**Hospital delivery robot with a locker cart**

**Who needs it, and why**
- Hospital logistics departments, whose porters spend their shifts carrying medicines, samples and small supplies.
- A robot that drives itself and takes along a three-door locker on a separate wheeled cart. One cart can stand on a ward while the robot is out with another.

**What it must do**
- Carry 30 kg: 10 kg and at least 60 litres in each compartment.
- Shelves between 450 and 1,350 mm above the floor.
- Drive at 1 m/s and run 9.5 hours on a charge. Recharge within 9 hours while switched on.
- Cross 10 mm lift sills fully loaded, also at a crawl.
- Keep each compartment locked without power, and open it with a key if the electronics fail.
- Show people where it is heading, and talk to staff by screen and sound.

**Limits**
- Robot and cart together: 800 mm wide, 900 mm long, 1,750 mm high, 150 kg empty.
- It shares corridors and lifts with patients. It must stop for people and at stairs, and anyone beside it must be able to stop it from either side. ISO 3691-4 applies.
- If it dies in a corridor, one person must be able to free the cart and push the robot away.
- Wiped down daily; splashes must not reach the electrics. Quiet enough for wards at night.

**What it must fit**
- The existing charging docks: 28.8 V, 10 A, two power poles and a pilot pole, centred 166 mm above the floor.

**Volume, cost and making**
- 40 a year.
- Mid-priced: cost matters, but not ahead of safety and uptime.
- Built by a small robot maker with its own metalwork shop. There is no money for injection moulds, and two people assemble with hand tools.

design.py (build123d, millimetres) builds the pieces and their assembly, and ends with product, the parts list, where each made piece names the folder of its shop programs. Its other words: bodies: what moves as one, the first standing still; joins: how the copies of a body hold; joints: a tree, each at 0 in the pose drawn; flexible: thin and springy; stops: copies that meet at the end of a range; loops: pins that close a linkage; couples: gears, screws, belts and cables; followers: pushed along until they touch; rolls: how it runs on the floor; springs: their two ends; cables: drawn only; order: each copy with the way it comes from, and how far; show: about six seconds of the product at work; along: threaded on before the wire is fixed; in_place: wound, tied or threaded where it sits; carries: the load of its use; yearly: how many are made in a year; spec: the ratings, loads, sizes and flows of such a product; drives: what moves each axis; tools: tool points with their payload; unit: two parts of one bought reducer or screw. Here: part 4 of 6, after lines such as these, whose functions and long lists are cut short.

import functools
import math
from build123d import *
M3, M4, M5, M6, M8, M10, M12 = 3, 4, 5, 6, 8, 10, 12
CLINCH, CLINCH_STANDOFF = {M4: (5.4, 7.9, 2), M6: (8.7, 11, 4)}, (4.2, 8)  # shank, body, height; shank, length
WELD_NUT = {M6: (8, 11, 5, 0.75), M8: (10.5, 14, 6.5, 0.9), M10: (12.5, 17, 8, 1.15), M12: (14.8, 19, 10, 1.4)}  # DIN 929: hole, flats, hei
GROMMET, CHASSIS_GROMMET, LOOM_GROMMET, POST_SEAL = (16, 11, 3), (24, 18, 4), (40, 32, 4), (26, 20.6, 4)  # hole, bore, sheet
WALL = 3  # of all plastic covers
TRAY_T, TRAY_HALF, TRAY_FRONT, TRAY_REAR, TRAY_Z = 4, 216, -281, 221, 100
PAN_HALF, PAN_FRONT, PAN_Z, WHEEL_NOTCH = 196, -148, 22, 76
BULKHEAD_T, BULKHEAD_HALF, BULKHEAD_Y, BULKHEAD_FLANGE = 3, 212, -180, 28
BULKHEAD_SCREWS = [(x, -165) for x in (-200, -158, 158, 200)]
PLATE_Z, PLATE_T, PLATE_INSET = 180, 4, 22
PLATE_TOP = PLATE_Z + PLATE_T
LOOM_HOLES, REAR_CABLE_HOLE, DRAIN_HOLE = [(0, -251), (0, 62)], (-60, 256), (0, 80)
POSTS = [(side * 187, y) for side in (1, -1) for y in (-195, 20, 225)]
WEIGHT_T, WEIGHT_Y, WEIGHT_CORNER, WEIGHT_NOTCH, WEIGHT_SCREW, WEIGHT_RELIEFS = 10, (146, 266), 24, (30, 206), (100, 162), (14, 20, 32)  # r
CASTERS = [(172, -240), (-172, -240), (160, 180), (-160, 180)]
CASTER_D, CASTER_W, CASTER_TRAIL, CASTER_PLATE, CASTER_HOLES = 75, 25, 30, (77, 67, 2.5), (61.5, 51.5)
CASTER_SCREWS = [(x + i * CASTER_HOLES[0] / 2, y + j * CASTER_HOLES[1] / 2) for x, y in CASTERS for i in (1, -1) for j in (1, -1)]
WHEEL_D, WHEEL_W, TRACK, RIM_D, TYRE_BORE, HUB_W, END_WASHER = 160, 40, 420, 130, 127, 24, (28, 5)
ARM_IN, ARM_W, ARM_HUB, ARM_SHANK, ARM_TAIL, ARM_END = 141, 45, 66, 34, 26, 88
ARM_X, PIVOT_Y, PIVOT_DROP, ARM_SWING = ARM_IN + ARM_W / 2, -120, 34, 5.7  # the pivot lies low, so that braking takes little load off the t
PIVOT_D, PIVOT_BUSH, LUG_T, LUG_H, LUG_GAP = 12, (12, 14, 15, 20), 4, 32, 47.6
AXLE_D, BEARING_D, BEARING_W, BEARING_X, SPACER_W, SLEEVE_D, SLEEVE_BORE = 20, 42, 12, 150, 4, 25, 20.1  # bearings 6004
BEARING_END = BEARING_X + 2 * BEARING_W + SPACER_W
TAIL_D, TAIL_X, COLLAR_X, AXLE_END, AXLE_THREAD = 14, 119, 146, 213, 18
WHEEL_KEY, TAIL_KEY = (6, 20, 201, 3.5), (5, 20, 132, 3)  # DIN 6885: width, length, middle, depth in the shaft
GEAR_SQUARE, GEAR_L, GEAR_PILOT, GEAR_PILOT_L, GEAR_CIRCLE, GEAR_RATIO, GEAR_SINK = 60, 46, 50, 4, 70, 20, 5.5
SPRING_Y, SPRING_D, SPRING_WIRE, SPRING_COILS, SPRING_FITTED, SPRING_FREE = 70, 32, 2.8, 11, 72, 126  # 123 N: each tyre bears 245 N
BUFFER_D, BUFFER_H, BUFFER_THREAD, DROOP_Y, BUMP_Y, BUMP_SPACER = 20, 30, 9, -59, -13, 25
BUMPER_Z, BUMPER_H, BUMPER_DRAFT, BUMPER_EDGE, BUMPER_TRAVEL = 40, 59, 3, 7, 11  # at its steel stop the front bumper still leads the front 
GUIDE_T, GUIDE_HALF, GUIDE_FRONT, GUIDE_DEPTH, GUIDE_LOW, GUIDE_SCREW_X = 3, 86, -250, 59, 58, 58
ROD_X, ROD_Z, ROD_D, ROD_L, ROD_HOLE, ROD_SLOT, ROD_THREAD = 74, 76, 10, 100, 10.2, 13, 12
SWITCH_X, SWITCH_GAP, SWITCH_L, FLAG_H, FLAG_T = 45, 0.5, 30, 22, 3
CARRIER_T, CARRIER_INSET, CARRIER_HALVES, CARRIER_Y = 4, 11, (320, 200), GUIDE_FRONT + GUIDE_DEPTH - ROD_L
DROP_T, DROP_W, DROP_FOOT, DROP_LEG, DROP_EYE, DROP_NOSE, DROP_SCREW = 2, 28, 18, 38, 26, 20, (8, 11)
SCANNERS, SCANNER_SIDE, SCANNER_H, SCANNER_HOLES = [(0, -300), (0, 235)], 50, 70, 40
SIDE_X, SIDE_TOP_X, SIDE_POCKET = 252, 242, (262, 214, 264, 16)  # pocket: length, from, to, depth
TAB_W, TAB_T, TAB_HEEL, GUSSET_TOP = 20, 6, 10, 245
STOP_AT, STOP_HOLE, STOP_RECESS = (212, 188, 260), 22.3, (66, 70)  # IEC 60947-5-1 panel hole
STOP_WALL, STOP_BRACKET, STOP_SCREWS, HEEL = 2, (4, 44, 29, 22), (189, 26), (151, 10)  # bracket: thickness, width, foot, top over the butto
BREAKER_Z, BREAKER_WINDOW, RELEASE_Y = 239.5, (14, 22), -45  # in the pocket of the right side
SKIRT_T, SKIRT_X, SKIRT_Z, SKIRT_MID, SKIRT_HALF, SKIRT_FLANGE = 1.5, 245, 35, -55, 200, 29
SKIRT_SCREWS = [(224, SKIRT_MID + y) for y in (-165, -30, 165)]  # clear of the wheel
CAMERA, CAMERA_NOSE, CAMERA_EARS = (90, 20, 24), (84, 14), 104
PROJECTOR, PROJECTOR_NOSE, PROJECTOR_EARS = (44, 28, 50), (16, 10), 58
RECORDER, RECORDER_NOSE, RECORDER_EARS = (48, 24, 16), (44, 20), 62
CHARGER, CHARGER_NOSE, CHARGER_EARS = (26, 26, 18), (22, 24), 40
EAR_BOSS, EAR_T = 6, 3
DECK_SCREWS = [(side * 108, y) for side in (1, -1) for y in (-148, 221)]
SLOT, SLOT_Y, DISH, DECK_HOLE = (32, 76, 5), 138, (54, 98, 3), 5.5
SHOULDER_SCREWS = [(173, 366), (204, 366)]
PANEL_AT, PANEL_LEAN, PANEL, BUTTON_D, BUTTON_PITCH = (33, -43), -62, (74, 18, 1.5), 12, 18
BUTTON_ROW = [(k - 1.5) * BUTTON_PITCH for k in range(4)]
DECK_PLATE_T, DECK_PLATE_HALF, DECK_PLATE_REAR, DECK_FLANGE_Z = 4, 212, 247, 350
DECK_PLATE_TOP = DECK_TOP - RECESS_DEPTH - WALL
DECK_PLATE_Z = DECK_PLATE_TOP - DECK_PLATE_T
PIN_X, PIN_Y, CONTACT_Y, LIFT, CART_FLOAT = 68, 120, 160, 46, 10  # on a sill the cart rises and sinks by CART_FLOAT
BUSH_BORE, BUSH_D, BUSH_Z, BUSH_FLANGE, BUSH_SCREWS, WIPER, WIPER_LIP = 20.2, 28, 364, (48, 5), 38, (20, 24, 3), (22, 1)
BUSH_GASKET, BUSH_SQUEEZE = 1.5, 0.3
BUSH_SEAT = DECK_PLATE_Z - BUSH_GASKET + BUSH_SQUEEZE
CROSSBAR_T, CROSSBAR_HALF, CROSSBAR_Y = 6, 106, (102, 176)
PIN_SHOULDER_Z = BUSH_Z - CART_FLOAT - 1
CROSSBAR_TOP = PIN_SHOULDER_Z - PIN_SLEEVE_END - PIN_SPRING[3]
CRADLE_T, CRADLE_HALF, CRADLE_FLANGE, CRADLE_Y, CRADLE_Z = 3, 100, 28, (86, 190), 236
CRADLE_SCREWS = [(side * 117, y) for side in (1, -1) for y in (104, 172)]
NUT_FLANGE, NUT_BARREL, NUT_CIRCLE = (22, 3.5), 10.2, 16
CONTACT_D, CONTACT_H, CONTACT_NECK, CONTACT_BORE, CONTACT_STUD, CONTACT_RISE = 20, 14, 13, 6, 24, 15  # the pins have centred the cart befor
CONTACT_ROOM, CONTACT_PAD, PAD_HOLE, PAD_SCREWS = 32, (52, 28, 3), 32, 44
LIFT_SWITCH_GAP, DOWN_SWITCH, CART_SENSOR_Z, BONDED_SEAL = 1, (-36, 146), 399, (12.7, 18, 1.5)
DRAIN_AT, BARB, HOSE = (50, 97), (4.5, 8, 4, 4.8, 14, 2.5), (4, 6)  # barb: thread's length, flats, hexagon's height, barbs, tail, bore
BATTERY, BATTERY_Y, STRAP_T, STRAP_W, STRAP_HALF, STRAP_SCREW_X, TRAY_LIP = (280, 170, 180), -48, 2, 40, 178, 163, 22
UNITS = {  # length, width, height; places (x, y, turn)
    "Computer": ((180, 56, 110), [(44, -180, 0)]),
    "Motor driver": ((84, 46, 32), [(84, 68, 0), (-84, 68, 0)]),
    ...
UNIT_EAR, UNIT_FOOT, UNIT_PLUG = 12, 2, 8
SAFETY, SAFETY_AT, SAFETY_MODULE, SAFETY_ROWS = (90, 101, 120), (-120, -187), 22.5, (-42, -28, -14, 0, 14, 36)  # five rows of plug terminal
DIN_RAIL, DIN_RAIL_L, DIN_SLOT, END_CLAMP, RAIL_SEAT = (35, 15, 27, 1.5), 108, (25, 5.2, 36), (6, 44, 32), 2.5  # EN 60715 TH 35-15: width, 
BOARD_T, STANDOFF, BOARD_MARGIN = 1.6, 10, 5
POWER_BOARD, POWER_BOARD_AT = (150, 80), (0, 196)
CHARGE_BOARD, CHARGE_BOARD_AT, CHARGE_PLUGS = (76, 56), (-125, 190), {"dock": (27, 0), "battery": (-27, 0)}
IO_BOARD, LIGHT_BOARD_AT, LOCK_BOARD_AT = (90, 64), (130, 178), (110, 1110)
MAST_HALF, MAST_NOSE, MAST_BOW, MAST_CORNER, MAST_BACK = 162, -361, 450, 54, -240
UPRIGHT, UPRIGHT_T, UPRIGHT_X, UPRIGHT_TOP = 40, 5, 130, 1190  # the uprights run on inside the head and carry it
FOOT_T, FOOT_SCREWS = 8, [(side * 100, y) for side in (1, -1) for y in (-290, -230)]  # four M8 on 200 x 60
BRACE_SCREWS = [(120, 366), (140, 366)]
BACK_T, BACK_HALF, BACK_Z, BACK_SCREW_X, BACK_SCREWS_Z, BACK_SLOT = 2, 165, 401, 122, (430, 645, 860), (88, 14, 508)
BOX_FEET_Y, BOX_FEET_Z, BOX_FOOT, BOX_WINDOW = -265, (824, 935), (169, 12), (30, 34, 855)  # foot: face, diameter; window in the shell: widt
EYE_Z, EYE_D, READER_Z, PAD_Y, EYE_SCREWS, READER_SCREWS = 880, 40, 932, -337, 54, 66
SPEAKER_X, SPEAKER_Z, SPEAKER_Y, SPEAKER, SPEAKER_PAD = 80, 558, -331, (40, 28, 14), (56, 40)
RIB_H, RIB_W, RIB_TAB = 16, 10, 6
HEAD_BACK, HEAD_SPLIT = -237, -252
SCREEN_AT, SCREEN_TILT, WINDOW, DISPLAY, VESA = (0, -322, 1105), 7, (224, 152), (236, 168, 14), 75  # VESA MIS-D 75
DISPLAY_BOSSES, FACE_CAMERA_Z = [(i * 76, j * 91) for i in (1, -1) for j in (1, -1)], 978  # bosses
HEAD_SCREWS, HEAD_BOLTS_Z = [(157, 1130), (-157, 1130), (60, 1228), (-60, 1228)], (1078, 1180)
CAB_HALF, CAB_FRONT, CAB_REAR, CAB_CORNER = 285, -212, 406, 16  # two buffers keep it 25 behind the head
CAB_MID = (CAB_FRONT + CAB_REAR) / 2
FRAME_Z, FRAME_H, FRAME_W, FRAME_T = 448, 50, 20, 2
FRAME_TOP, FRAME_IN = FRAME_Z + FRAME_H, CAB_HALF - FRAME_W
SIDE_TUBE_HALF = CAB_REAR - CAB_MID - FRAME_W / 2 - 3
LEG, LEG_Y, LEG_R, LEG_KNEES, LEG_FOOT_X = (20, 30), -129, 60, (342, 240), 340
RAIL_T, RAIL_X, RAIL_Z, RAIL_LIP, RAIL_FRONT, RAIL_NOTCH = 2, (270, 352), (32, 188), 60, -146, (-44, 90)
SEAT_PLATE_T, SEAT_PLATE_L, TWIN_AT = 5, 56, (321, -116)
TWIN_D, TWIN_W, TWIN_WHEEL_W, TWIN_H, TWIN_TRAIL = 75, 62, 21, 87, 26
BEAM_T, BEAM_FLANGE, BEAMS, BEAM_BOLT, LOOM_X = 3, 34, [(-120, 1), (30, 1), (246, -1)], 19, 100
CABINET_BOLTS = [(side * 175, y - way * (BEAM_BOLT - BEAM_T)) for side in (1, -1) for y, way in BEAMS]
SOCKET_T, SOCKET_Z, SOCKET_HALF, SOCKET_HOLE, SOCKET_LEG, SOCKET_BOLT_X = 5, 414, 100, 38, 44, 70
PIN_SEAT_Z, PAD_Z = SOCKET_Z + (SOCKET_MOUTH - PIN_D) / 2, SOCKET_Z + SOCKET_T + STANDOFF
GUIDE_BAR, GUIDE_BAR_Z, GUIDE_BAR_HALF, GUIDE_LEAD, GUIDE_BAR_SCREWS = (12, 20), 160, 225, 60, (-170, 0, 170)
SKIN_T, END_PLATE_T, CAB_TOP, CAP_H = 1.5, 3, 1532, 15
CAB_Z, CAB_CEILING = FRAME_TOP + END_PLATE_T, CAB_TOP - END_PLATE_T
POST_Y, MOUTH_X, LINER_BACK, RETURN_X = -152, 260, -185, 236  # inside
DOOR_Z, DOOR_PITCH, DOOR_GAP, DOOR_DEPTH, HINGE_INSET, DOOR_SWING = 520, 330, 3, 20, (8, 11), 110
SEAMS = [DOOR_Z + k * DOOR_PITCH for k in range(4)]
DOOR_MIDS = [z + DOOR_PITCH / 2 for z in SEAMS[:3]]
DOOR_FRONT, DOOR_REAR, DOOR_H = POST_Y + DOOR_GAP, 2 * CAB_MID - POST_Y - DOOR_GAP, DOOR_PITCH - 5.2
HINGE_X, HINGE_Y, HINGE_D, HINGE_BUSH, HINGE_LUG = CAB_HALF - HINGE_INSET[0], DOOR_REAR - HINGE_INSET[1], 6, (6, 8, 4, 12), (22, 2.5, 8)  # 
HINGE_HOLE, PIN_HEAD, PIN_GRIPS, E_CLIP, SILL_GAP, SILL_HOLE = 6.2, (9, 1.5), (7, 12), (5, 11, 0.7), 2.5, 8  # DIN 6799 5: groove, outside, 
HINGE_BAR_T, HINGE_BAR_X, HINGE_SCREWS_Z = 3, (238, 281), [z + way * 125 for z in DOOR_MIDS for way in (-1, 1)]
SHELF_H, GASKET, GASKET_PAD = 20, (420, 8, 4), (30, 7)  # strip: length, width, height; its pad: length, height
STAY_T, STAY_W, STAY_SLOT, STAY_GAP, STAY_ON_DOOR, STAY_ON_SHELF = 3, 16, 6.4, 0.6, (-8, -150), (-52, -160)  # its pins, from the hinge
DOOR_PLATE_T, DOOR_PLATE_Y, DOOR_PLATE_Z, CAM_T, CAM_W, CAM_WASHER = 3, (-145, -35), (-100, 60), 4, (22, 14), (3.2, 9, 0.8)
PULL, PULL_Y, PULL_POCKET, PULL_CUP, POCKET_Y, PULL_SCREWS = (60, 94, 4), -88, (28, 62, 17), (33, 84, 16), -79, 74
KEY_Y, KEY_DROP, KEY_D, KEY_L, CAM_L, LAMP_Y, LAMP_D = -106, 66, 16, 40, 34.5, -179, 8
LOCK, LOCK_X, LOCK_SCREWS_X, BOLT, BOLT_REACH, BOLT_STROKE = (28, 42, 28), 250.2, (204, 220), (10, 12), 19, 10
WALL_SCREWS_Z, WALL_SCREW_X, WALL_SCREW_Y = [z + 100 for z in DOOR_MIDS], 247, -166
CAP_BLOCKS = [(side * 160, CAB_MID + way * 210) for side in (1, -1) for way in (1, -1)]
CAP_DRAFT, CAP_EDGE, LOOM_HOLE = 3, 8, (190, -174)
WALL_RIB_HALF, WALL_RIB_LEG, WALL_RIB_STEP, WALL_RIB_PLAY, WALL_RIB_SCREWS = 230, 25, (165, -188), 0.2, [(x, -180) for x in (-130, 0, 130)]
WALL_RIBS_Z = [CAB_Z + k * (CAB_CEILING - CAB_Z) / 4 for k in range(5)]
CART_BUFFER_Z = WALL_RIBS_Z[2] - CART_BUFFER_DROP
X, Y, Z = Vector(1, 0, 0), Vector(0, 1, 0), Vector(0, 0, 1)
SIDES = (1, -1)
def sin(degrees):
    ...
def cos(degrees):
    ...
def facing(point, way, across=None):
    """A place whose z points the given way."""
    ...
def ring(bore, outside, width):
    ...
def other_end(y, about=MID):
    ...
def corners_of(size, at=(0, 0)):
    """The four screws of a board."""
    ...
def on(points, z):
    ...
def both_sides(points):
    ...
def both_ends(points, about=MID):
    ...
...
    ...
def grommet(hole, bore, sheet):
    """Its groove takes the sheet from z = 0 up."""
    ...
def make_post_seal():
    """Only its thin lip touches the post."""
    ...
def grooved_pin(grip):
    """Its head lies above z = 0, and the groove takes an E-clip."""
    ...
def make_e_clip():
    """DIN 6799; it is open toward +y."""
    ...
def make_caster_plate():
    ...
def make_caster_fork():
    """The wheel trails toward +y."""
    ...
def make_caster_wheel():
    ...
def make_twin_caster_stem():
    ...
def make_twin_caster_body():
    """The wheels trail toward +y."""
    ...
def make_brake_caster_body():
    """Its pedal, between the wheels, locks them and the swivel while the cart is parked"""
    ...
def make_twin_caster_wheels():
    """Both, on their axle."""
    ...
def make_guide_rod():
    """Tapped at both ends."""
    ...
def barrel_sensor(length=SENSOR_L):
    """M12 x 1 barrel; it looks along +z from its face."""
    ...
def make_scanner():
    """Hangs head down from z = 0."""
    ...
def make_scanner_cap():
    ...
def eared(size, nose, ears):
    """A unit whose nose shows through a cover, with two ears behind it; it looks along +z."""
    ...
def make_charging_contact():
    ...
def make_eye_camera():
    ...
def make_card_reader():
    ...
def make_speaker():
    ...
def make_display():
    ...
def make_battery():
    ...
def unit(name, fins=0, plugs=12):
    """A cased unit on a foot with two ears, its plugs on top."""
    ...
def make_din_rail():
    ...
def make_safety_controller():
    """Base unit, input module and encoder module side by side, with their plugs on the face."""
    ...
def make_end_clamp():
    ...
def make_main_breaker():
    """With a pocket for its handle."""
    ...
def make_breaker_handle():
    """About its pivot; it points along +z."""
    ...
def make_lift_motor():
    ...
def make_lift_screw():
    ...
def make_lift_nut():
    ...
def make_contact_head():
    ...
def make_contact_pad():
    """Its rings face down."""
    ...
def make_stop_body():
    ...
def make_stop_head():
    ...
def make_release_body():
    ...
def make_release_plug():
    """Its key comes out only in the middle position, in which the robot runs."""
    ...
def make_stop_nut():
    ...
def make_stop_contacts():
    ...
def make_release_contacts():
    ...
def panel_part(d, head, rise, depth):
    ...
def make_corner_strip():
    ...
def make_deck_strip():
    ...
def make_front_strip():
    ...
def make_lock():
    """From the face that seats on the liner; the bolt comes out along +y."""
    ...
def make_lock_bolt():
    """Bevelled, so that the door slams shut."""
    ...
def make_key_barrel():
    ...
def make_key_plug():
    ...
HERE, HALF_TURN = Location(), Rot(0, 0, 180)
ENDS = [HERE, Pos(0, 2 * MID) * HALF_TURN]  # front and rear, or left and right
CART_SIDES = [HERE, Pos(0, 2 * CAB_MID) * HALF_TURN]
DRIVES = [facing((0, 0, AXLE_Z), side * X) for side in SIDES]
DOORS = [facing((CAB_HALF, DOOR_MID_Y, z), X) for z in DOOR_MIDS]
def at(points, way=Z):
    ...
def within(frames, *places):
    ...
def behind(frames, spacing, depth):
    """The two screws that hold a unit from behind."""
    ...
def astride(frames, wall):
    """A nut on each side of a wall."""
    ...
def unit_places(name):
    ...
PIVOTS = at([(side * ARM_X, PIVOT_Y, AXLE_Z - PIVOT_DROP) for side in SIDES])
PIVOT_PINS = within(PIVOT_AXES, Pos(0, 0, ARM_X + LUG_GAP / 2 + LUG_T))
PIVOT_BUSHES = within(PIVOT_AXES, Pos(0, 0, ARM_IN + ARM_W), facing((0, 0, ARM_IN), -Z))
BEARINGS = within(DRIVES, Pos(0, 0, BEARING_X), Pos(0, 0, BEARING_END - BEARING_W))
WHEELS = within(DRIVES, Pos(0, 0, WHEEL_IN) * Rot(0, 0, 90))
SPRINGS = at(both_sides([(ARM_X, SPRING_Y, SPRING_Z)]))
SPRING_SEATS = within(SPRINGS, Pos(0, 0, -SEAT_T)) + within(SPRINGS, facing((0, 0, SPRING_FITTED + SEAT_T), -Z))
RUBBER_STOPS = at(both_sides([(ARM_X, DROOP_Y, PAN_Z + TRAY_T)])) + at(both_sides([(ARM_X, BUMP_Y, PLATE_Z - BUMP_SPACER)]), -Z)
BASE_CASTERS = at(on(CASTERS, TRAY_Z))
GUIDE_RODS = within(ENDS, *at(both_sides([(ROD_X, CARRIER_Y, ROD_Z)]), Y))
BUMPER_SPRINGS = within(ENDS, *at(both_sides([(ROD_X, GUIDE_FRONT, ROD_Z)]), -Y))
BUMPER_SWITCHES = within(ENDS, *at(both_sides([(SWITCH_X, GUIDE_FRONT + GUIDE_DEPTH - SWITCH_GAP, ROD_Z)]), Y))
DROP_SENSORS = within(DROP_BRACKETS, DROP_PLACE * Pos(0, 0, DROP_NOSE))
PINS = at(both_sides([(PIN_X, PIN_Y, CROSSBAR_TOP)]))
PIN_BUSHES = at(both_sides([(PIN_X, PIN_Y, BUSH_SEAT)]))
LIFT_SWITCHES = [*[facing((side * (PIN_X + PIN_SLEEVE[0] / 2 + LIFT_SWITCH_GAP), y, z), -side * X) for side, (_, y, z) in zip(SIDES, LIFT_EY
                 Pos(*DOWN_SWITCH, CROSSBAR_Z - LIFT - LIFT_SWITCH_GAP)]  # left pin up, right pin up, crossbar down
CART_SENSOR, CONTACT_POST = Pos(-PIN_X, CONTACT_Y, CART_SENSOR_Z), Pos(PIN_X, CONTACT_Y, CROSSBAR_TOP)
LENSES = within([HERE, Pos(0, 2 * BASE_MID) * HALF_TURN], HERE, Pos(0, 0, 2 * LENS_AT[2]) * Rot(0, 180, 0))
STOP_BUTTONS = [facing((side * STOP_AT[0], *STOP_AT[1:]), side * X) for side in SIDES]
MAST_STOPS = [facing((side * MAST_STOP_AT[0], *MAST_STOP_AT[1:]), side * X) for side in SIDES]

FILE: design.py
STOP_BRACKETS = [Location((side * (STOP_AT[0] - STOP_WALL), STOP_AT[1], PLATE_TOP), (0, 0, 90 - 90 * side)) for side in SIDES]
RELEASE = facing((SIDE_POCKET[3] - SIDE_X, RELEASE_Y, BREAKER_Z), -X, -Y)
BREAKER_PIVOT = (unit_places("Main breaker")[0] * Pos(0, UNITS["Main breaker"][0][1] / 2 - 4, BREAKER_Z - PLATE_TOP)).position
BREAKER_THROW = 40
SAFETY_PLACE = Pos(*SAFETY_AT, PLATE_TOP + DIN_RAIL[1])

BUTTON_PLACES = [PANEL_PLANE.location * Pos(u, 0, PANEL[2]) for u in BUTTON_ROW]
CAMERAS = [FRONT_CAMERA, REAR_CAMERA, POCKET_CAMERA, FACE_CAMERA]
EYE_PLACE, READER_PLACE = at([(0, PAD_Y, EYE_Z), (0, PAD_Y, READER_Z)], -Y)
DISPLAY_BACK = SCREEN.location * Pos(0, 0, -DISPLAY[2] - BACK_T)
LOCK_BOARD = facing((LOCK_BOARD_AT[0], POST_Y + SKIN_T - CLINCH_STANDOFF[1], LOCK_BOARD_AT[1]), -Y)
CORNER_CAPS = within(CART_SIDES, *[facing((CAB_HALF - FRAME_W / 2, CAB_MID + way * SIDE_TUBE_HALF, FRAME_Z + FRAME_H / 2), (1, way, 0), (-way, 1, 0)) for way in SIDES])
CASTER_SEATS = within(CART_SIDES, *[Pos(side * sum(RAIL_X) / 2, RAIL_FRONT) for side in SIDES])
TWINS = [(side * TWIN_AT[0], y) for y in (TWIN_AT[1], other_end(TWIN_AT[1], CAB_MID)) for side in SIDES]
TWIN_AXLES = at([(x, y + TWIN_TRAIL, TWIN_D / 2) for x, y in TWINS], X)
GUIDE_BARS = within(CART_SIDES, facing((RAIL_X[0], CAB_MID, GUIDE_BAR_Z), -X))
GASKETS = at([(MOUTH_X, CAB_MID, z + way * (DOOR_PITCH / 2 - 5)) for z in DOOR_MIDS for way in SIDES], X)
HINGE_BUSHES = [facing((HINGE_X, HINGE_Y, z + way * DOOR_H / 2), way * Z) for z in DOOR_MIDS for way in SIDES]
BUSH_END = (DOOR_PITCH - DOOR_H) / 2 + HINGE_BUSH[2] - 1  # inside the door, from the seam
LONG_PINS = at([(HINGE_X, HINGE_Y, z + BUSH_END) for z in SEAMS[1:3]])
SHORT_PINS = [*[facing((HINGE_X, HINGE_Y, z + way * BUSH_END), way * Z) for z, way in zip((SEAMS[0], SEAMS[3]), SIDES)],
              *[place for z in STAYS_Z for place in (facing(STAY_PINS[0] + Z * (z - STAY_T - STAY_GAP), -Z), facing(STAY_PINS[1] + Z * (z + 2 * STAY_T + STAY_GAP), Z))]]
E_CLIPS = [Pos((place * Pos(0, 0, -grip - 0.375)).position - Z * E_CLIP[2] / 2) for places, grip in zip((SHORT_PINS, LONG_PINS), PIN_GRIPS) for place in places]
PULLS = within(DOORS, Pos(POCKET_Y - DOOR_MID_Y, 0, 0))
KEY_LOCKS = within(DOORS, Pos(KEY_Y - DOOR_MID_Y, -KEY_DROP, 0))
LOCKS = at([(LOCK_X, POST_Y, z) for z in LOCKS_Z])
LAMPS = at([(CAB_HALF, LAMP_Y, z) for z in DOOR_MIDS], X)
GROMMETS = [Pos(PIN_X, CONTACT_Y, CRADLE_Z), *at([(LOOM_X, y, FRAME_Z + FRAME_H / 2) for y, _ in BEAMS[:2]], Y), Pos(*LOOM_HOLE, FRAME_TOP)]
CHASSIS_GROMMETS = at([*on(both_ends([(0, GUIDE_Y)]), TRAY_Z), (*REAR_CABLE_HOLE, PLATE_Z), (*DRAIN_HOLE, PAN_Z)])
WALL_RIBS = within(CART_SIDES, Pos(0, 0, CAB_Z) * Rot(0, 180, 0), *[Pos(0, 0, z) for z in WALL_RIBS_Z[1:]])
END_RIBS = [WALL_RIBS[k] for k in (0, 4, 5, 9)]
CART_BUFFERS = at(both_sides([(UPRIGHT_X, CAB_FRONT, CART_BUFFER_Z)]), -Y)
CABINET_ENDS = [HERE, Pos(0, 2 * CAB_MID, 2 * DOOR_MIDS[1] + 200) * Rot(180, 0, 0)]

# Machine screws that have neither a nylon patch nor a lock nut go in with medium thread lock; the drains' barbs and the contact head with thread sealant.
FIXINGS = {  # for what: the standard part and its places
    "caster nuts": ("M8 weld nut", at(on(CASTER_SCREWS, TRAY_Z + TRAY_T))),
    "foot nuts": ("M8 weld nut", at(on(FOOT_SCREWS, PLATE_Z), -Z)),
    "weight nuts": ("M8 weld nut", at(both_sides([(*WEIGHT_SCREW, TRAY_Z)]), -Z)),
    "bulkhead nuts": ("M6 weld nut", at(on(both_ends(BULKHEAD_SCREWS), PLATE_Z - BULKHEAD_T), -Z)),
    "guide nuts": ("M6 weld nut", at(on(GUIDE_SCREWS, TRAY_Z - GUIDE_T), -Z)),
    "strap nuts": ("M6 weld nut", at(on(STRAP_SCREWS, PLATE_Z), -Z)),
    "seat nuts": ("M10 weld nut", at(both_sides([(ARM_X, SPRING_Y, PLATE_TOP)]))),
    "stem nuts": ("M10 weld nut", at(on(TWINS, TWIN_H + SEAT_PLATE_T))),
    "droop stops": ("Button screw with thread lock M6x10", at(both_sides([(ARM_X, DROOP_Y, PAN_Z)]), -Z)),
    "bump stops": ("Cap screw with thread lock M6x12", at(both_sides([(ARM_X, BUMP_Y, PLATE_TOP)]))),
    "bumper stops": ("Lock nut M5", within(ENDS, facing((0, GUIDE_FRONT + GUIDE_T, ROD_Z), Y))),
    "casters": ("Button screw with thread lock M8x12", at(on(CASTER_SCREWS, TRAY_Z - CASTER_PLATE[2]), -Z)),
    "tail weights": ("Button screw with thread lock M8x30", at(both_sides([(*WEIGHT_SCREW, TRAY_Z + TRAY_T + 2 * WEIGHT_T)]))),
    "gearheads": ("Cap screw M5x50", within(DRIVES, *at(on(GEAR_SCREWS, ARM_IN + ARM_W - GEAR_SINK)))),
    "wheels": ("Cap screw with thread lock M8x20", within(WHEELS, Pos(0, 0, HUB_W + END_WASHER[1]))),
    "bumper guides": ("Cap screw with thread lock M6x12", at(on(GUIDE_SCREWS, TRAY_Z + TRAY_T))),
    "bumper rods": ("Cap screw with thread lock M6x12", within(GUIDE_RODS, facing((0, 0, -CARRIER_T), -Z))),
    "switch flags": ("Cap screw with thread lock M6x12", within(GUIDE_RODS, Pos(0, 0, ROD_L + FLAG_T))),
    "switch nuts": ("M12 weld nut", within(BUMPER_SWITCHES, facing((0, 0, SWITCH_GAP - GUIDE_T), -Z))),
    "bumper switches": ("Sensor nut", within(BUMPER_SWITCHES, facing((0, 0, SWITCH_GAP - GUIDE_T - WELD_NUT[M12][2] + WELD_NUT[M12][3]), -Z))),
    "drop sensors": ("Sensor nut", astride(within(DROP_BRACKETS, DROP_PLACE * Pos(0, 0, DROP_T)), DROP_T)),
    "sensor brackets": ("Button screw with nylon patch M4x6", at(on(DROP_SCREWS, PLATE_Z - DROP_T), -Z)),
    "stop brackets": ("Cap screw with thread lock M5x10", at(on(STOP_BRACKET_SCREWS, PLATE_TOP + STOP_BRACKET[0]))),
    "skirts": ("Button screw with nylon patch M4x6", at(on(both_sides(SKIRT_SCREWS), PLATE_Z - SKIRT_T), -Z)),
    "post feet": ("Cap screw M6x16", at(on(POSTS, PLATE_Z), -Z)),
    "scanners": ("Cap screw M4x10", at(on(SCANNER_SCREWS, PLATE_TOP))),
    "chassis plate": ("Cap screw with thread lock M6x12", at(on(both_ends(BULKHEAD_SCREWS), PLATE_TOP))),
    "spring seats": ("Thin nut M10", at(both_sides([(ARM_X, SPRING_Y, PLATE_TOP + WELD_NUT[M10][2] - WELD_NUT[M10][3])]))),
    "units": ("Button screw with nylon patch M4x6", at(on(UNIT_SCREWS, PLATE_TOP + UNIT_FOOT))),
    "rail": ("Cap screw with thread lock M5x10", at(on(DIN_RAIL_SCREWS, PLATE_TOP + DIN_RAIL[3]))),
    "boards": ("Cap screw M3x6", at(on(BOARD_SCREWS, PLATE_TOP + STANDOFF + BOARD_T))),
    "battery": ("Cap screw with thread lock M6x12", at(on(STRAP_SCREWS, PLATE_TOP + 2 * STRAP_T))),
    "mast foot": ("Button screw with thread lock M8x20", at(on(FOOT_SCREWS, FOOT_TOP))),
    "covers": ("Cap screw M4x10", at(on(COVER_SCREWS, PLATE_TOP + TAB_T))),
    "cameras": ("Tapping screw 2.9x9.5", behind(CAMERAS, CAMERA_EARS, EAR_BOSS + EAR_T)),
    "recorder": ("Tapping screw 2.9x9.5", behind([RECORDER_PLACE], RECORDER_EARS, EAR_BOSS + EAR_T)),
    "charging contact": ("Tapping screw 2.9x9.5", behind([CHARGER_PLACE], CHARGER_EARS, EAR_BOSS + EAR_T)),
    "projector": ("Tapping screw 2.9x9.5", behind([PROJECTOR_PLACE], PROJECTOR_EARS, EAR_BOSS + EAR_T)),
    "eye and reader": ("Tapping screw 2.9x9.5", behind([EYE_PLACE], EYE_SCREWS, EAR_T) + behind([READER_PLACE], READER_SCREWS, EAR_T)),
    "lift motor": ("Cap screw M3x6", at(on(STEPPER_SCREWS, CRADLE_TOP))),
    "lift nut": ("Cap screw M3x10", at(on(NUT_SCREWS, CROSSBAR_TOP + NUT_FLANGE[1]))),
    "lift switches": ("Sensor nut", astride([*[facing(eye, side * X) for side, eye in zip(SIDES, LIFT_EYES)], Pos(*DOWN_SWITCH, CRADLE_TOP)], CRADLE_T)),
    "cart switch": ("Sensor nut", astride(at([(-PIN_X, CONTACT_Y, DECK_PLATE_Z)], -Z), DECK_PLATE_T + BONDED_SEAL[2])),
    "pin bushes": ("Cap screw with thread sealant M4x10", at(on(PIN_BUSH_SCREWS, BUSH_SEAT - BUSH_FLANGE[1]), -Z)),
    "cradle nuts": ("Clinch nut M4", at(on(CRADLE_SCREWS, DECK_PLATE_Z - CRADLE_T), -Z)),
    "cradle": ("Button screw with nylon patch M4x10", at(on(CRADLE_SCREWS, DECK_PLATE_TOP))),
    "deck plate": ("Button screw M6x16", at(on(POSTS, DECK_PLATE_TOP))),
    "mast brace": ("Cap screw with thread lock M5x10", at(both_sides([(x, MAST_BACK + DECK_PLATE_T, z) for x, z in BRACE_SCREWS]), Y)),
    "mast ribs": ("Cap screw with nylon patch M4x12", [facing((side * (UPRIGHT_IN - 0.2 - RIB_TAB), RIB_SCREW_Y, z), -side * X) for side in SIDES for z in (SPEAKER_Z, EYE_Z)]),
    "stop boxes": ("Button screw with thread lock M6x25", [facing((side * BOX_FOOT[0], BOX_FEET_Y, z), side * X) for side in SIDES for z in BOX_FEET_Z]),
    "buttons": ("Button nut", within(BUTTON_PLACES, facing((0, 0, -PANEL[2] - WALL), -Z))),
    "shoulders": ("Tapping screw 4.2x16", at(both_sides([(x, MAST_BACK + DECK_PLATE_T, z) for x, z in SHOULDER_SCREWS]), Y)),
    "deck": ("Button screw with nylon patch M4x8", at(on(DECK_SCREWS, DECK_PLATE_TOP + WALL))),
    "display": ("Cap screw with nylon patch M4x8", within([DISPLAY_BACK], *at([(i * VESA / 2, j * VESA / 2, 0) for i in SIDES for j in SIDES], -Z))),
    "display plate": ("Tapping screw 3.5x13", within([DISPLAY_BACK], *at(on(DISPLAY_BOSSES, 0), -Z))),
    "face back": ("Button screw with nylon patch M4x8", at(both_sides([(UPRIGHT_X, HEAD_BACK, z) for z in HEAD_BOLTS_Z]), Y)),
    "bezel": ("Tapping screw 3.5x19", at([(x, HEAD_BACK - 6, z) for x, z in HEAD_SCREWS], Y)),
    "mast back": ("Button screw with nylon patch M4x8", at(both_sides([(BACK_SCREW_X, MAST_BACK + BACK_T, z) for z in BACK_SCREWS_Z]), Y)),
    "socket plate": ("Cap screw M8x20", at(on(SOCKET_BOLTS, FRAME_Z + BEAM_T))),
    "socket nuts": ("Lock nut M8", at(on(SOCKET_BOLTS, FRAME_Z - SOCKET_T), -Z)),
    "contact pad": ("Cap screw M3x8", at(on(CONTACT_PAD_SCREWS, PAD_Z + CONTACT_PAD[2]))),
    "guide bars": ("Sunk screw M5x20", within(GUIDE_BARS, *at([(x, 0, GUIDE_BAR[0] - SUNK_DEPTH) for x in GUIDE_BAR_SCREWS]))),
    "guide bar nuts": ("Lock nut M5", within(GUIDE_BARS, *at([(x, 0, -RAIL_T) for x in GUIDE_BAR_SCREWS], -Z))),
    "base nuts": ("Clinch nut M6", at(on(CABINET_BOLTS, CAB_Z))),
    "cabinet": ("Cap screw with thread lock M6x12", at(on(CABINET_BOLTS, FRAME_TOP - BEAM_T), -Z)),
    "post nuts": ("Clinch nut M4", at([(WALL_SCREW_X, POST_Y - SKIN_T, z) for z in WALL_SCREWS_Z], -Y)),
    "back nuts": ("Clinch nut M4", within(CABINET_ENDS, *at([(2 * SKIN_T - CAB_HALF, WALL_SCREW_Y, z) for z in WALL_SCREWS_Z], X))),
    "rib nuts": ("Clinch nut M4", within(END_RIBS, *at(on(WALL_RIB_SCREWS, -SKIN_T), -Z))),
    "wall ribs": ("Button screw with nylon patch M4x8", within(END_RIBS, *at(on(WALL_RIB_SCREWS, END_PLATE_T)))),
    "buffers": ("Lock nut M6", within(CART_BUFFERS, facing((0, 0, -2 * SKIN_T), -Z))),
    "front post": ("Button screw with nylon patch M4x6", at([(WALL_SCREW_X, POST_Y + SKIN_T, z) for z in WALL_SCREWS_Z], Y)),
    "hinge bar": ("Button screw with nylon patch M4x6", at([(WALL_SCREW_X, POST_REAR - SKIN_T, z) for z in HINGE_SCREWS_Z], -Y)),
    "cabinet back": ("Button screw with nylon patch M4x6", within(CABINET_ENDS, *at([(-CAB_HALF, WALL_SCREW_Y, z) for z in WALL_SCREWS_Z], -X))),
    "board standoffs": ("Clinch standoff M3x8", within([LOCK_BOARD], *at(on(corners_of(IO_BOARD), -CLINCH_STANDOFF[1])))),
    "lock board": ("Cap screw M3x6", within([LOCK_BOARD], *at(on(corners_of(IO_BOARD), BOARD_T)))),
    "locks": ("Button screw with nylon patch M4x6", at([(x, POST_Y + SKIN_T, z) for z in LOCKS_Z for x in LOCK_SCREWS_X], Y)),
    "lamps": ("Thin nut M8x0.75", within(LAMPS, facing((0, 0, -SKIN_T), -Z))),
    "pulls": ("Tapping screw 2.9x9.5", within(PULLS, *at([(0, way * PULL_SCREWS / 2, -PULL_CUP[2] - SKIN_T) for way in SIDES], -Z))),
    "key cams": ("Cap screw M3x8", within(KEY_LOCKS, facing((0, 0, -KEY_L - CAM_T - CAM_WASHER[2]), -Z))),
    "top cap": ("Tapping screw 4.2x13", at(on(CAP_BLOCKS, CAB_CEILING), -Z)),
}


def places_of(name):
    return [place for part, places in FIXINGS.values() if part == name for place in places]


if __name__ == "__main__":
    assembly = Compound(children=[
        HERE * make_chassis_tray(),  # Chassis tray-1
        *[Pos(0, 0, TRAY_Z + TRAY_T + k * WEIGHT_T) * make_tail_weight() for k in (0, 1)],  # Tail weight
        *[place * make_bulkhead() for place in ENDS],  # Bulkhead
        *[place * make_pivot_bracket() for place in PIVOTS],  # Pivot bracket
        HERE * make_chassis_plate(),  # Chassis plate-1
        *[place * make_post() for place in at(on(POSTS, PLATE_TOP))],  # Post
        *[place * make_caster_plate() for place in BASE_CASTERS],  # Caster plate
        *[place * make_caster_fork() for place in BASE_CASTERS],  # Caster fork
        *[place * make_caster_wheel() for place in at([(x, y + CASTER_TRAIL, CASTER_D / 2) for x, y in CASTERS], X)],  # Caster wheel
        DRIVES[0] * Pos(0, 0, ARM_IN) * make_left_swing_arm(),  # Left swing arm-1
        DRIVES[1] * Pos(0, 0, ARM_IN) * make_right_swing_arm(),  # Right swing arm-1
        *[place * make_axle() for place in DRIVES],  # Axle
        *[place * make_bearing_inner_ring() for place in BEARINGS],  # Bearing inner ring
        *[place * make_bearing_outer_ring() for place in BEARINGS],  # Bearing outer ring
        *[place * make_bearing_spacer() for place in within(DRIVES, Pos(0, 0, BEARING_X + BEARING_W))],  # Bearing spacer
        *[place * make_bearing_circlip() for place in within(DRIVES, Pos(0, 0, BEARING_X - 1.75))],  # Bearing circlip
        *[place * make_shaft_seal() for place in within(DRIVES, facing((0, 0, ARM_IN + ARM_W), -Z))],  # Shaft seal
        *[place * make_seal_sleeve() for place in within(DRIVES, Pos(0, 0, BEARING_END))],  # Seal sleeve
        *[place * key(*WHEEL_KEY[:2]) for place in within(DRIVES, facing((0, AXLE_D / 2 - WHEEL_KEY[3], WHEEL_KEY[2]), Y, Z))],  # Wheel key
        *[place * key(*TAIL_KEY[:2]) for place in within(DRIVES, facing((0, TAIL_D / 2 - TAIL_KEY[3], TAIL_KEY[2]), Y, Z))],  # Gearhead key
        *[place * make_wheel_hub() for place in WHEELS],  # Wheel hub
        *[place * make_tyre() for place in WHEELS],  # Tyre
        *[place * make_end_washer() for place in within(WHEELS, Pos(0, 0, HUB_W))],  # End washer
        *[place * make_gearhead() for place in DRIVES],  # Gearhead
        *[place * make_gearhead_output() for place in DRIVES],  # Gearhead output
        *[place * make_motor() for place in DRIVES],  # Drive motor
        *[place * make_motor_rotor() for place in DRIVES],  # Motor rotor
        *[place * make_motor_brake() for place in DRIVES],  # Motor brake
        *[place * make_motor_encoder() for place in DRIVES],  # Motor encoder
        *[place * flanged_bush(*PIVOT_BUSH) for place in PIVOT_BUSHES],  # Pivot bush
        *[place * make_pivot_pin() for place in PIVOT_PINS],  # Pivot pin
        *[place * shaft_circlip(11.5, 3.3, 3.4, 1.7) for place in within(PIVOT_PINS, Pos(0, 0, -PIVOT_GRIP - 1.05))],  # Pivot circlip
        *[place * make_spring_seat() for place in SPRING_SEATS],  # Spring seat
        *[place * make_suspension_spring() for place in SPRINGS],  # Suspension spring
        *[place * make_rubber_stop() for place in RUBBER_STOPS],  # Rubber stop
        *[place * standoff(M6, 10, BUMP_SPACER, 8) for place in at(both_sides([(ARM_X, BUMP_Y, PLATE_Z - BUMP_SPACER)]))],  # Stop spacer
        *[place * make_bumper_guide() for place in ENDS],  # Bumper guide
        *[place * make_guide_rod() for place in GUIDE_RODS],  # Guide rod
        *[place * make_bumper_spring() for place in BUMPER_SPRINGS],  # Bumper spring
        *[place * standoff(M5, 8, GUIDE_FRONT - CARRIER_Y - BUMPER_TRAVEL, 10) for place in within(ENDS, facing((0, GUIDE_FRONT, ROD_Z), -Y))],  # Bumper stop
        ENDS[0] * make_front_carrier(),  # Front carrier-1
        ENDS[1] * make_rear_carrier(),  # Rear carrier-1
        *[place * make_switch_flag() for place in within(ENDS, facing((0, GUIDE_FRONT + GUIDE_DEPTH, ROD_Z), Y))],  # Switch flag
        HERE * make_front_bumper(),  # Front bumper-1
        HERE * make_rear_bumper(),  # Rear bumper-1
        *[place * barrel_sensor(SWITCH_L) for place in BUMPER_SWITCHES],  # Bumper switch
        *[place * barrel_sensor(SWITCH_L) for place in LIFT_SWITCHES],  # Lift switch
        CART_SENSOR * barrel_sensor(),  # Cart sensor-1
        Pos(-PIN_X, CONTACT_Y, DECK_PLATE_TOP) * ring(*BONDED_SEAL),  # Bonded seal-1
        *[place * make_sensor_bracket() for place in DROP_BRACKETS],  # Sensor bracket
        *[place * barrel_sensor() for place in DROP_SENSORS],  # Drop sensor
        *[place * make_scanner() for place in at(on(SCANNERS, PLATE_Z))],  # Laser scanner
        *[place * make_scanner_cap() for place in at(on(SCANNERS, PLATE_Z))],  # Scanner cap
        *[place * make_skirt() for place in (HERE, Pos(0, 2 * SKIRT_MID) * HALF_TURN)],  # Skirt
        Pos(0, BATTERY_Y, PLATE_TOP) * make_battery_tray(),  # Battery tray-1
        Pos(0, BATTERY_Y, PLATE_TOP + STRAP_T) * make_battery(),  # Battery-1
        Pos(0, BATTERY_Y, PLATE_TOP + STRAP_T + BATTERY[2]) * make_battery_pad(),  # Battery pad-1
        Pos(0, BATTERY_Y, PLATE_TOP + STRAP_T) * make_battery_strap(),  # Battery strap-1
        *[place * unit("Computer", 14) for place in unit_places("Computer")],  # Computer

        *[place * unit("Motor driver", 7) for place in unit_places("Motor driver")],  # Motor driver
        *[place * unit("Motion controller") for place in unit_places("Motion controller")],  # Motion controller
        *[place * unit("Lift driver", 4) for place in unit_places("Lift driver")],  # Lift driver
        Pos(*SAFETY_AT, PLATE_TOP) * make_din_rail(),  # DIN rail-1
        SAFETY_PLACE * make_safety_controller(),  # Safety controller-1
        *[SAFETY_PLACE * Pos(side * (SAFETY[0] + END_CLAMP[0]) / 2) * make_end_clamp() for side in SIDES],  # End clamp
        *[place * make_main_breaker() for place in unit_places("Main breaker")],  # Main breaker
        facing(BREAKER_PIVOT, (-cos(BREAKER_THROW / 2), 0, sin(BREAKER_THROW / 2)), Y) * make_breaker_handle(),  # Breaker handle-1
        *[place * unit("Contactor") for place in unit_places("Contactor")],  # Contactor
        *[place * unit("Converter", 10) for place in unit_places("Converter")],  # Converter
        *[place * unit("Reserve battery") for place in unit_places("Reserve battery")],  # Reserve battery
        *[place * unit("Amplifier") for place in unit_places("Amplifier")],  # Amplifier
        *[place * standoff(M3, 5.5, STANDOFF, 6) for place in at(on(BOARD_SCREWS, PLATE_TOP) + on(CONTACT_PAD_SCREWS, PAD_Z - STANDOFF))],  # Board standoff
        Pos(*POWER_BOARD_AT, PLATE_TOP + STANDOFF) * make_power_board(),  # Power board-1
        Pos(*CHARGE_BOARD_AT, PLATE_TOP + STANDOFF) * make_charge_board(),  # Charge board-1
        *[place * make_output_board() for place in (Pos(*LIGHT_BOARD_AT, PLATE_TOP + STANDOFF), LOCK_BOARD)],  # Output board
        HERE * make_front_cover(),  # Front cover-1
        HERE * make_rear_cover(),  # Rear cover-1
        HERE * make_left_front_corner(),  # Left front corner-1
        HERE * make_right_front_corner(),  # Right front corner-1
        HERE * make_left_rear_corner(),  # Left rear corner-1
        HERE * make_right_rear_corner(),  # Right rear corner-1
        ENDS[0] * make_side_cover(),  # Side cover-1
        ENDS[1] * make_switch_cover(),  # Switch cover-1
        RELEASE * make_release_body(),  # Release switch-1
        RELEASE * make_release_plug(),  # Release plug-1
        RELEASE * Pos(0, 0, 2 - WALL) * make_stop_nut(),  # Release switch nut-1
        RELEASE * make_release_contacts(),  # Release switch contacts-1
        *[place * make_stop_bracket() for place in STOP_BRACKETS],  # Stop bracket
        *[place * make_corner_lens() for place in LENSES],  # Corner lens
        *[place * make_corner_strip() for place in LENSES],  # Corner LED strip
        *[place * make_stop_body() for place in STOP_BUTTONS + MAST_STOPS],  # Stop button
        *[place * make_stop_head() for place in STOP_BUTTONS + MAST_STOPS],  # Stop button head
        *[place * make_stop_nut() for place in within(STOP_BUTTONS, Pos(0, 0, 2 - STOP_WALL - STOP_BRACKET[0])) + within(MAST_STOPS, Pos(0, 0, 2 - WALL))],  # Stop button nut
        *[place * make_stop_contacts() for place in STOP_BUTTONS + MAST_STOPS],  # Stop button contacts
        *[place * eared(CAMERA, CAMERA_NOSE, CAMERA_EARS) for place in CAMERAS],  # Depth camera
        RECORDER_PLACE * eared(RECORDER, RECORDER_NOSE, RECORDER_EARS),  # Drive recorder-1
        CHARGER_PLACE * make_charging_contact(),  # Charging contact-1
        HERE * make_front_light(),  # Front light-1
        HERE * make_front_strip(),  # Front LED strip-1
        HERE * make_deck_plate(),  # Deck plate-1
        HERE * make_lift_cradle(),  # Lift cradle-1
        HERE * make_crossbar(),  # Crossbar-1
        Pos(0, PIN_Y, CRADLE_Z) * make_lift_motor(),  # Lift motor-1
        Pos(0, PIN_Y, CRADLE_Z) * make_lift_screw(),  # Lift screw-1
        Pos(0, PIN_Y, CROSSBAR_TOP) * make_lift_nut(),  # Lift nut-1
        *[place * make_coupling_pin() for place in PINS],  # Coupling pin
        *[place * make_pin_sleeve() for place in at(both_sides([(PIN_X, PIN_Y, PIN_SHOULDER_Z)]))],  # Pin sleeve
        *[place * make_pin_spring() for place in PINS],  # Pin spring
        *[place * shaft_circlip(9.6, 2.4, 3, 1.5) for place in within([*within(PINS, Pos(0, 0, -CART_FLOAT)), CONTACT_POST * Pos(0, 0, -CONTACT_RISE)], Pos(0, 0, -CROSSBAR_T - 1.05))],  # Pin circlip
        *[place * make_pin_bush() for place in PIN_BUSHES],  # Pin bush
        *[place * make_bush_gasket() for place in within(PIN_BUSHES, Pos(0, 0, -BUSH_SQUEEZE))],  # Bush gasket
        *[place * ring(WIPER[0], WIPER[1], WIPER[2]) for place in within(PIN_BUSHES, Pos(0, 0, BUSH_Z - BUSH_SEAT + WIPER_LIP[1]))],  # Wiper ring
        CONTACT_POST * make_contact_post(),  # Contact post-1
        CONTACT_POST * make_contact_spring(),  # Contact spring-1
        CONTACT_POST * Pos(0, 0, CONTACT_POST_L) * make_contact_head(),  # Contact head-1
        Pos(PIN_X, CONTACT_Y, DECK_PLATE_Z) * make_post_seal(),  # Post seal-1
        *[place * make_slot_gasket() for place in at(both_sides([(PIN_X, SLOT_Y, DECK_PLATE_TOP)]))],  # Slot gasket
        *[place * make_drain_barb() for place in at(both_sides([(*DRAIN_AT, DECK_PLATE_Z)]), -Z)],  # Drain barb
        HERE * drain_hose(1),  # Left drain hose-1
        HERE * drain_hose(-1),  # Right drain hose-1
        *[place * grommet(*GROMMET) for place in GROMMETS],  # Grommet
        *[place * grommet(*CHASSIS_GROMMET) for place in CHASSIS_GROMMETS],  # Chassis grommet
        *[place * grommet(*LOOM_GROMMET) for place in at(on(LOOM_HOLES, PLATE_Z))],  # Loom grommet
        HERE * make_deck(),  # Deck-1
        HERE * make_deck_light(),  # Deck light-1
        HERE * make_deck_strip(),  # Deck LED strip-1
        HERE * make_left_shoulder(),  # Left shoulder-1
        HERE * make_right_shoulder(),  # Right shoulder-1
        HERE * make_shoulder_lip(),  # Shoulder lip-1
        PANEL_PLANE.location * make_button_panel(),  # Button panel-1
        *[place * panel_part(BUTTON_D, 14, 1.5, 16) for place in BUTTON_PLACES],  # Push button
        HERE * make_mast_foot(),  # Mast foot-1
        HERE * make_left_upright(),  # Left upright-1
        HERE * make_right_upright(),  # Right upright-1
        HERE * make_mast_shell(),  # Mast shell-1
        HERE * make_left_stop_box(),  # Left stop box-1
        HERE * make_right_stop_box(),  # Right stop box-1
        HERE * make_speaker_rib(),  # Speaker rib-1
        HERE * make_camera_rib(),  # Camera rib-1
        HERE * make_sensor_pocket(),  # Sensor pocket-1
        *[place * make_speaker() for place in at(both_sides([(SPEAKER_X, SPEAKER_Y + 4, SPEAKER_Z)]), -Y)],  # Speaker
        PROJECTOR_PLACE * eared(PROJECTOR, PROJECTOR_NOSE, PROJECTOR_EARS),  # Floor projector-1
        EYE_PLACE * make_eye_camera(),  # Eye camera-1
        READER_PLACE * make_card_reader(),  # Card reader-1
        HERE * make_mast_back(),  # Mast back-1
        facing((0, MAST_BACK, BACK_SLOT[2]), -Y) * make_mast_window(),  # Mast window-1
        HERE * make_face_bezel(),  # Face bezel-1
        HERE * make_face_back(),  # Face back-1
        SCREEN.location * make_display(),  # Touch display-1
        DISPLAY_BACK * make_display_plate(),  # Display plate-1
        *[place * make_side_tube() for place in within(CART_SIDES, Pos(CAB_HALF - FRAME_W / 2, CAB_MID, FRAME_Z + FRAME_H / 2))],  # Side tube
        *[place * make_end_tube() for place in within(CART_SIDES, Pos(0, CAB_FRONT + FRAME_W / 2, FRAME_Z + FRAME_H / 2))],  # End tube
        *[place * make_corner_cap() for place in CORNER_CAPS],  # Corner cap
        *[place * make_leg() for place in within(CART_SIDES, Pos(0, LEG_Y), Pos(0, other_end(LEG_Y, CAB_MID)))],  # Cart leg
        *[place * make_side_rail() for place in within(CART_SIDES, Pos(0, CAB_MID))],  # Side rail
        *[place * make_caster_seat() for place in CASTER_SEATS],  # Caster seat
        *[Location((0, y, 0), (0, 0, 90 - 90 * way)) * make_cross_beam() for y, way in BEAMS],  # Cross beam
        *[place * make_twin_caster_stem() for place in at(on(TWINS[:2], TWIN_H))],  # Cart caster stem
        *[place * make_twin_caster_stem() for place in at(on(TWINS[2:], TWIN_H))],  # Brake caster stem
        *[place * make_twin_caster_body() for place in at(on(TWINS[:2], TWIN_H))],  # Cart caster body
        *[place * make_brake_caster_body() for place in at(on(TWINS[2:], TWIN_H))],  # Brake caster body
        *[place * make_twin_caster_wheels() for place in TWIN_AXLES[:2]],  # Cart caster wheels
        *[place * make_twin_caster_wheels() for place in TWIN_AXLES[2:]],  # Brake caster wheels
        HERE * make_socket_plate(),  # Socket plate-1
        *[place * make_socket_cone() for place in at(both_sides([(PIN_X, PIN_Y, SOCKET_Z)]))],  # Socket cone
        Pos(PIN_X, CONTACT_Y, PAD_Z) * make_contact_pad(),  # Contact pad-1
        *[place * make_guide_bar() for place in GUIDE_BARS],  # Guide bar
        Pos(0, 0, FRAME_TOP) * make_cabinet_base(),  # Cabinet base-1
        Pos(0, 0, CAB_CEILING) * make_cabinet_top(),  # Cabinet top-1
        HERE * make_liner(),  # Liner-1
        *[Pos(0, 0, z) * make_door_stop() for z in DOOR_MIDS],  # Door stop
        *[Pos(0, 0, z + SHELF_H / 2) * make_shelf() for z in SEAMS[:3]],  # Shelf
        Pos(0, 0, SEAMS[3] + SHELF_H / 2) * make_ceiling(),  # Ceiling-1
        *[place * make_sill() for place in (Pos(0, CAB_MID, CAB_Z), Pos(0, CAB_MID, CAB_CEILING) * Rot(180, 0, 0))],  # Sill
        *[Pos(HINGE_X, HINGE_Y, z - HINGE_LUG[1] / 2) * make_hinge_lug() for z in SEAMS],  # Hinge lug
        HERE * make_hinge_bar(),  # Hinge bar-1
        HERE * make_back_panel(),  # Back panel-1
        HERE * make_front_wall(),  # Front wall-1
        HERE * make_rear_wall(),  # Rear wall-1
        *[place * make_wall_rib() for place in WALL_RIBS],  # Wall rib
        *[place * make_cart_buffer() for place in CART_BUFFERS],  # Cart buffer
        Pos(0, CAB_MID, CAB_TOP) * make_top_cap(),  # Top cap-1
        *[place * make_cap_block() for place in at(on(CAP_BLOCKS, CAB_TOP))],  # Cap block
        *[place * grooved_pin(PIN_GRIPS[0]) for place in SHORT_PINS],  # Short pin
        *[place * grooved_pin(PIN_GRIPS[1]) for place in LONG_PINS],  # Long pin
        *[place * make_e_clip() for place in E_CLIPS],  # E-clip
        *[facing(STAY_PINS[0] + Z * z, Z, STAY_WAY) * make_door_stay() for z in STAYS_Z],  # Door stay
        *[Pos(STAY_PINS[0] + Z * (z - STAY_GAP)) * make_stay_angle() for z in STAYS_Z],  # Stay angle
        *[Pos(STAY_PINS[1] + Z * (z + STAY_T + STAY_GAP)) * make_stay_plate() for z in STAYS_Z],  # Stay plate
        *[place * flanged_bush(*HINGE_BUSH) for place in HINGE_BUSHES],  # Hinge bush
        *[place * make_door() for place in DOORS],  # Door
        *[place * make_door_plate() for place in DOORS],  # Door plate
        *[place * make_door_gasket() for place in GASKETS],  # Door gasket
        *[place * make_door_pull() for place in PULLS],  # Door pull
        *[place * make_pull_clamp() for place in PULLS],  # Pull clamp
        *[place * make_key_barrel() for place in KEY_LOCKS],  # Key barrel
        *[place * make_key_plug() for place in KEY_LOCKS],  # Key plug
        *[place * make_key_cam() for place in KEY_LOCKS],  # Key cam
        *[place * ring(*CAM_WASHER) for place in within(KEY_LOCKS, facing((0, 0, -KEY_L - CAM_T), -Z))],  # Cam washer
        *[place * nut(KEY_D, 19, 2.5) for place in within(KEY_LOCKS, facing((0, 0, -DOOR_BACK), -Z))],  # Key barrel nut
        *[place * make_lock() for place in LOCKS],  # Solenoid lock
        *[place * make_lock_bolt() for place in LOCKS],  # Lock bolt
        *[place * panel_part(LAMP_D, 10, 1.5, 18) for place in LAMPS],  # Door lamp
        *[place * button_screw(M4, 6) for place in places_of("Button screw with nylon patch M4x6")],  # Button screw with nylon patch M4x6
        *[place * button_screw(M4, 8) for place in places_of("Button screw with nylon patch M4x8")],  # Button screw with nylon patch M4x8
        *[place * button_screw(M4, 10) for place in places_of("Button screw with nylon patch M4x10")],  # Button screw with nylon patch M4x10
        *[place * button_screw(M6, 10) for place in places_of("Button screw with thread lock M6x10")],  # Button screw with thread lock M6x10
        *[place * button_screw(M6, 16) for place in places_of("Button screw M6x16")],  # Button screw M6x16
        *[place * button_screw(M6, 25) for place in places_of("Button screw with thread lock M6x25")],  # Button screw with thread lock M6x25
        *[place * button_screw(M8, 12) for place in places_of("Button screw with thread lock M8x12")],  # Button screw with thread lock M8x12
        *[place * button_screw(M8, 20) for place in places_of("Button screw with thread lock M8x20")],  # Button screw with thread lock M8x20
        *[place * button_screw(M8, 30) for place in places_of("Button screw with thread lock M8x30")],  # Button screw with thread lock M8x30
        *[place * cap_screw(M3, 6) for place in places_of("Cap screw M3x6")],  # Cap screw M3x6
        *[place * cap_screw(M3, 8) for place in places_of("Cap screw M3x8")],  # Cap screw M3x8
        *[place * cap_screw(M3, 10) for place in places_of("Cap screw M3x10")],  # Cap screw M3x10
        *[place * cap_screw(M4, 8) for place in places_of("Cap screw with nylon patch M4x8")],  # Cap screw with nylon patch M4x8
        *[place * cap_screw(M4, 10) for place in places_of("Cap screw M4x10")],  # Cap screw M4x10
        *[place * cap_screw(M4, 10) for place in places_of("Cap screw with thread sealant M4x10")],  # Cap screw with thread sealant M4x10
        *[place * cap_screw(M4, 12) for place in places_of("Cap screw with nylon patch M4x12")],  # Cap screw with nylon patch M4x12
        *[place * cap_screw(M5, 10) for place in places_of("Cap screw with thread lock M5x10")],  # Cap screw with thread lock M5x10
        *[place * cap_screw(M5, 50) for place in places_of("Cap screw M5x50")],  # Cap screw M5x50
        *[place * cap_screw(M6, 12) for place in places_of("Cap screw with thread lock M6x12")],  # Cap screw with thread lock M6x12
        *[place * cap_screw(M6, 16) for place in places_of("Cap screw M6x16")],  # Cap screw M6x16
        *[place * cap_screw(M8, 20) for place in places_of("Cap screw M8x20")],  # Cap screw M8x20
        *[place * cap_screw(M8, 20) for place in places_of("Cap screw with thread lock M8x20")],  # Cap screw with thread lock M8x20
        *[place * sunk_screw(M5, 20) for place in places_of("Sunk screw M5x20")],  # Sunk screw M5x20
        *[place * tapping_screw(2.9, 9.5) for place in places_of("Tapping screw 2.9x9.5")],  # Tapping screw 2.9x9.5
        *[place * tapping_screw(3.5, 13) for place in places_of("Tapping screw 3.5x13")],  # Tapping screw 3.5x13
        *[place * tapping_screw(3.5, 19) for place in places_of("Tapping screw 3.5x19")],  # Tapping screw 3.5x19
        *[place * tapping_screw(4.2, 13) for place in places_of("Tapping screw 4.2x13")],  # Tapping screw 4.2x13
        *[place * tapping_screw(4.2, 16) for place in places_of("Tapping screw 4.2x16")],  # Tapping screw 4.2x16
        *[place * weld_nut(M6) for place in places_of("M6 weld nut")],  # M6 weld nut
        *[place * weld_nut(M8) for place in places_of("M8 weld nut")],  # M8 weld nut
        *[place * weld_nut(M10) for place in places_of("M10 weld nut")],  # M10 weld nut
        *[place * weld_nut(M12) for place in places_of("M12 weld nut")],  # M12 weld nut
        *[place * nut(M5, 8, 6.2) for place in places_of("Lock nut M5")],  # Lock nut M5
        *[place * nut(M6, 10, 7) for place in places_of("Lock nut M6")],  # Lock nut M6
        *[place * nut(M8, 13, 9.2) for place in places_of("Lock nut M8")],  # Lock nut M8
        *[place * nut(M8, 13, 4) for place in places_of("Thin nut M8x0.75")],  # Thin nut M8x0.75
        *[place * nut(M10, 16, 5) for place in places_of("Thin nut M10")],  # Thin nut M10
        *[place * nut(M12, 17, 4) for place in places_of("Sensor nut")],  # Sensor nut
        *[place * nut(M12, 14, 2) for place in places_of("Button nut")],  # Button nut
        *[place * clinch_nut(M4, *CLINCH[M4]) for place in places_of("Clinch nut M4")],  # Clinch nut M4
        *[place * clinch_nut(M6, *CLINCH[M6]) for place in places_of("Clinch nut M6")],  # Clinch nut M6
        *[place * ring(M3, *CLINCH_STANDOFF) for place in places_of("Clinch standoff M3x8")],  # Clinch standoff M3x8
    ])

# ---------------------------------------------------------------- the product

STANDARDS = {"Cap screw": "ISO4762", "Button screw": "ISO7380", "Sunk screw": "ISO10642", "Tapping screw": "TAPPING", "Lock nut": "ISO7040", "Thin nut": "ISO4035", "Clinch nut": "CLINCH", "Clinch standoff": "STANDOFF"}
STEEL, STRONG_STEEL, SHEET, ALLOY, POM = "mild steel S235", "structural steel S355", "aluminium 5052-H32", "aluminium 6061-T6", "acetal (POM)"
BLACK, WHITE, BLACK_PLASTIC, WHITE_PLASTIC, BLUE = "#17181a paint", "#f1efe9 paint", "#131416 plastic", "#f1efe9 plastic", "#2f6bff plastic"
GEARMOTOR = "brushless planetary gear motor 24 V 150 W, 3000 rpm, 20:1, hollow shaft 14, with 1 N m spring brake and encoder"
CASTER, TWIN = "apparatus castor 75 x 25, polyurethane, 100 high, plate 77 x 67, 75 kg", "hoodless twin castor 75 for hospital carts, stem M10 x 15, 75 kg"
BRAKE_TWIN = "hoodless twin castor 75 for hospital carts, with total brake, stem M10 x 15, 75 kg"
STOP_BUTTON, LIFT_MOTOR = "emergency stop button 22 mm, 30 mm head, twist release, 3 NC", "NEMA 17 stepper 48 long, 24 V 1.7 A, with lead screw Tr8 x 2 and nut, 330 N"
SCANNER, KEY_LOCK, SOLENOID = "laser scanner 270 deg, 24 V 4 W, with Ethernet and zone outputs", "cam lock 16 x 38, square 6, without its cam, keyed alike", "solenoid bolt lock 12 V 6 W, stroke 10, locked without power, with door switch"
BREAKER, RELEASE_SWITCH = "DC circuit breaker and main switch 32 V 40 A, with toggle handle", "panel key switch 22 mm, 3 positions, maintained, key out in the middle only, 2 NO + 2 NC"
HANDS, FRONT_REAR = ("left", "right"), ("front", "rear")
ARMS, CARRIERS = ("Left swing arm-1", "Right swing arm-1"), ("Front carrier-1", "Rear carrier-1")
PITCH = {M3: 0.5, M4: 0.7, M5: 0.8, M6: 1, M8: 1.25, M10: 1.5, M12: 1}


def made(material, finish, *names, **more):
    return {name: {"folder": name.lower().replace(" ", "_"), "material": material, "finish": finish, **more} for name in names}
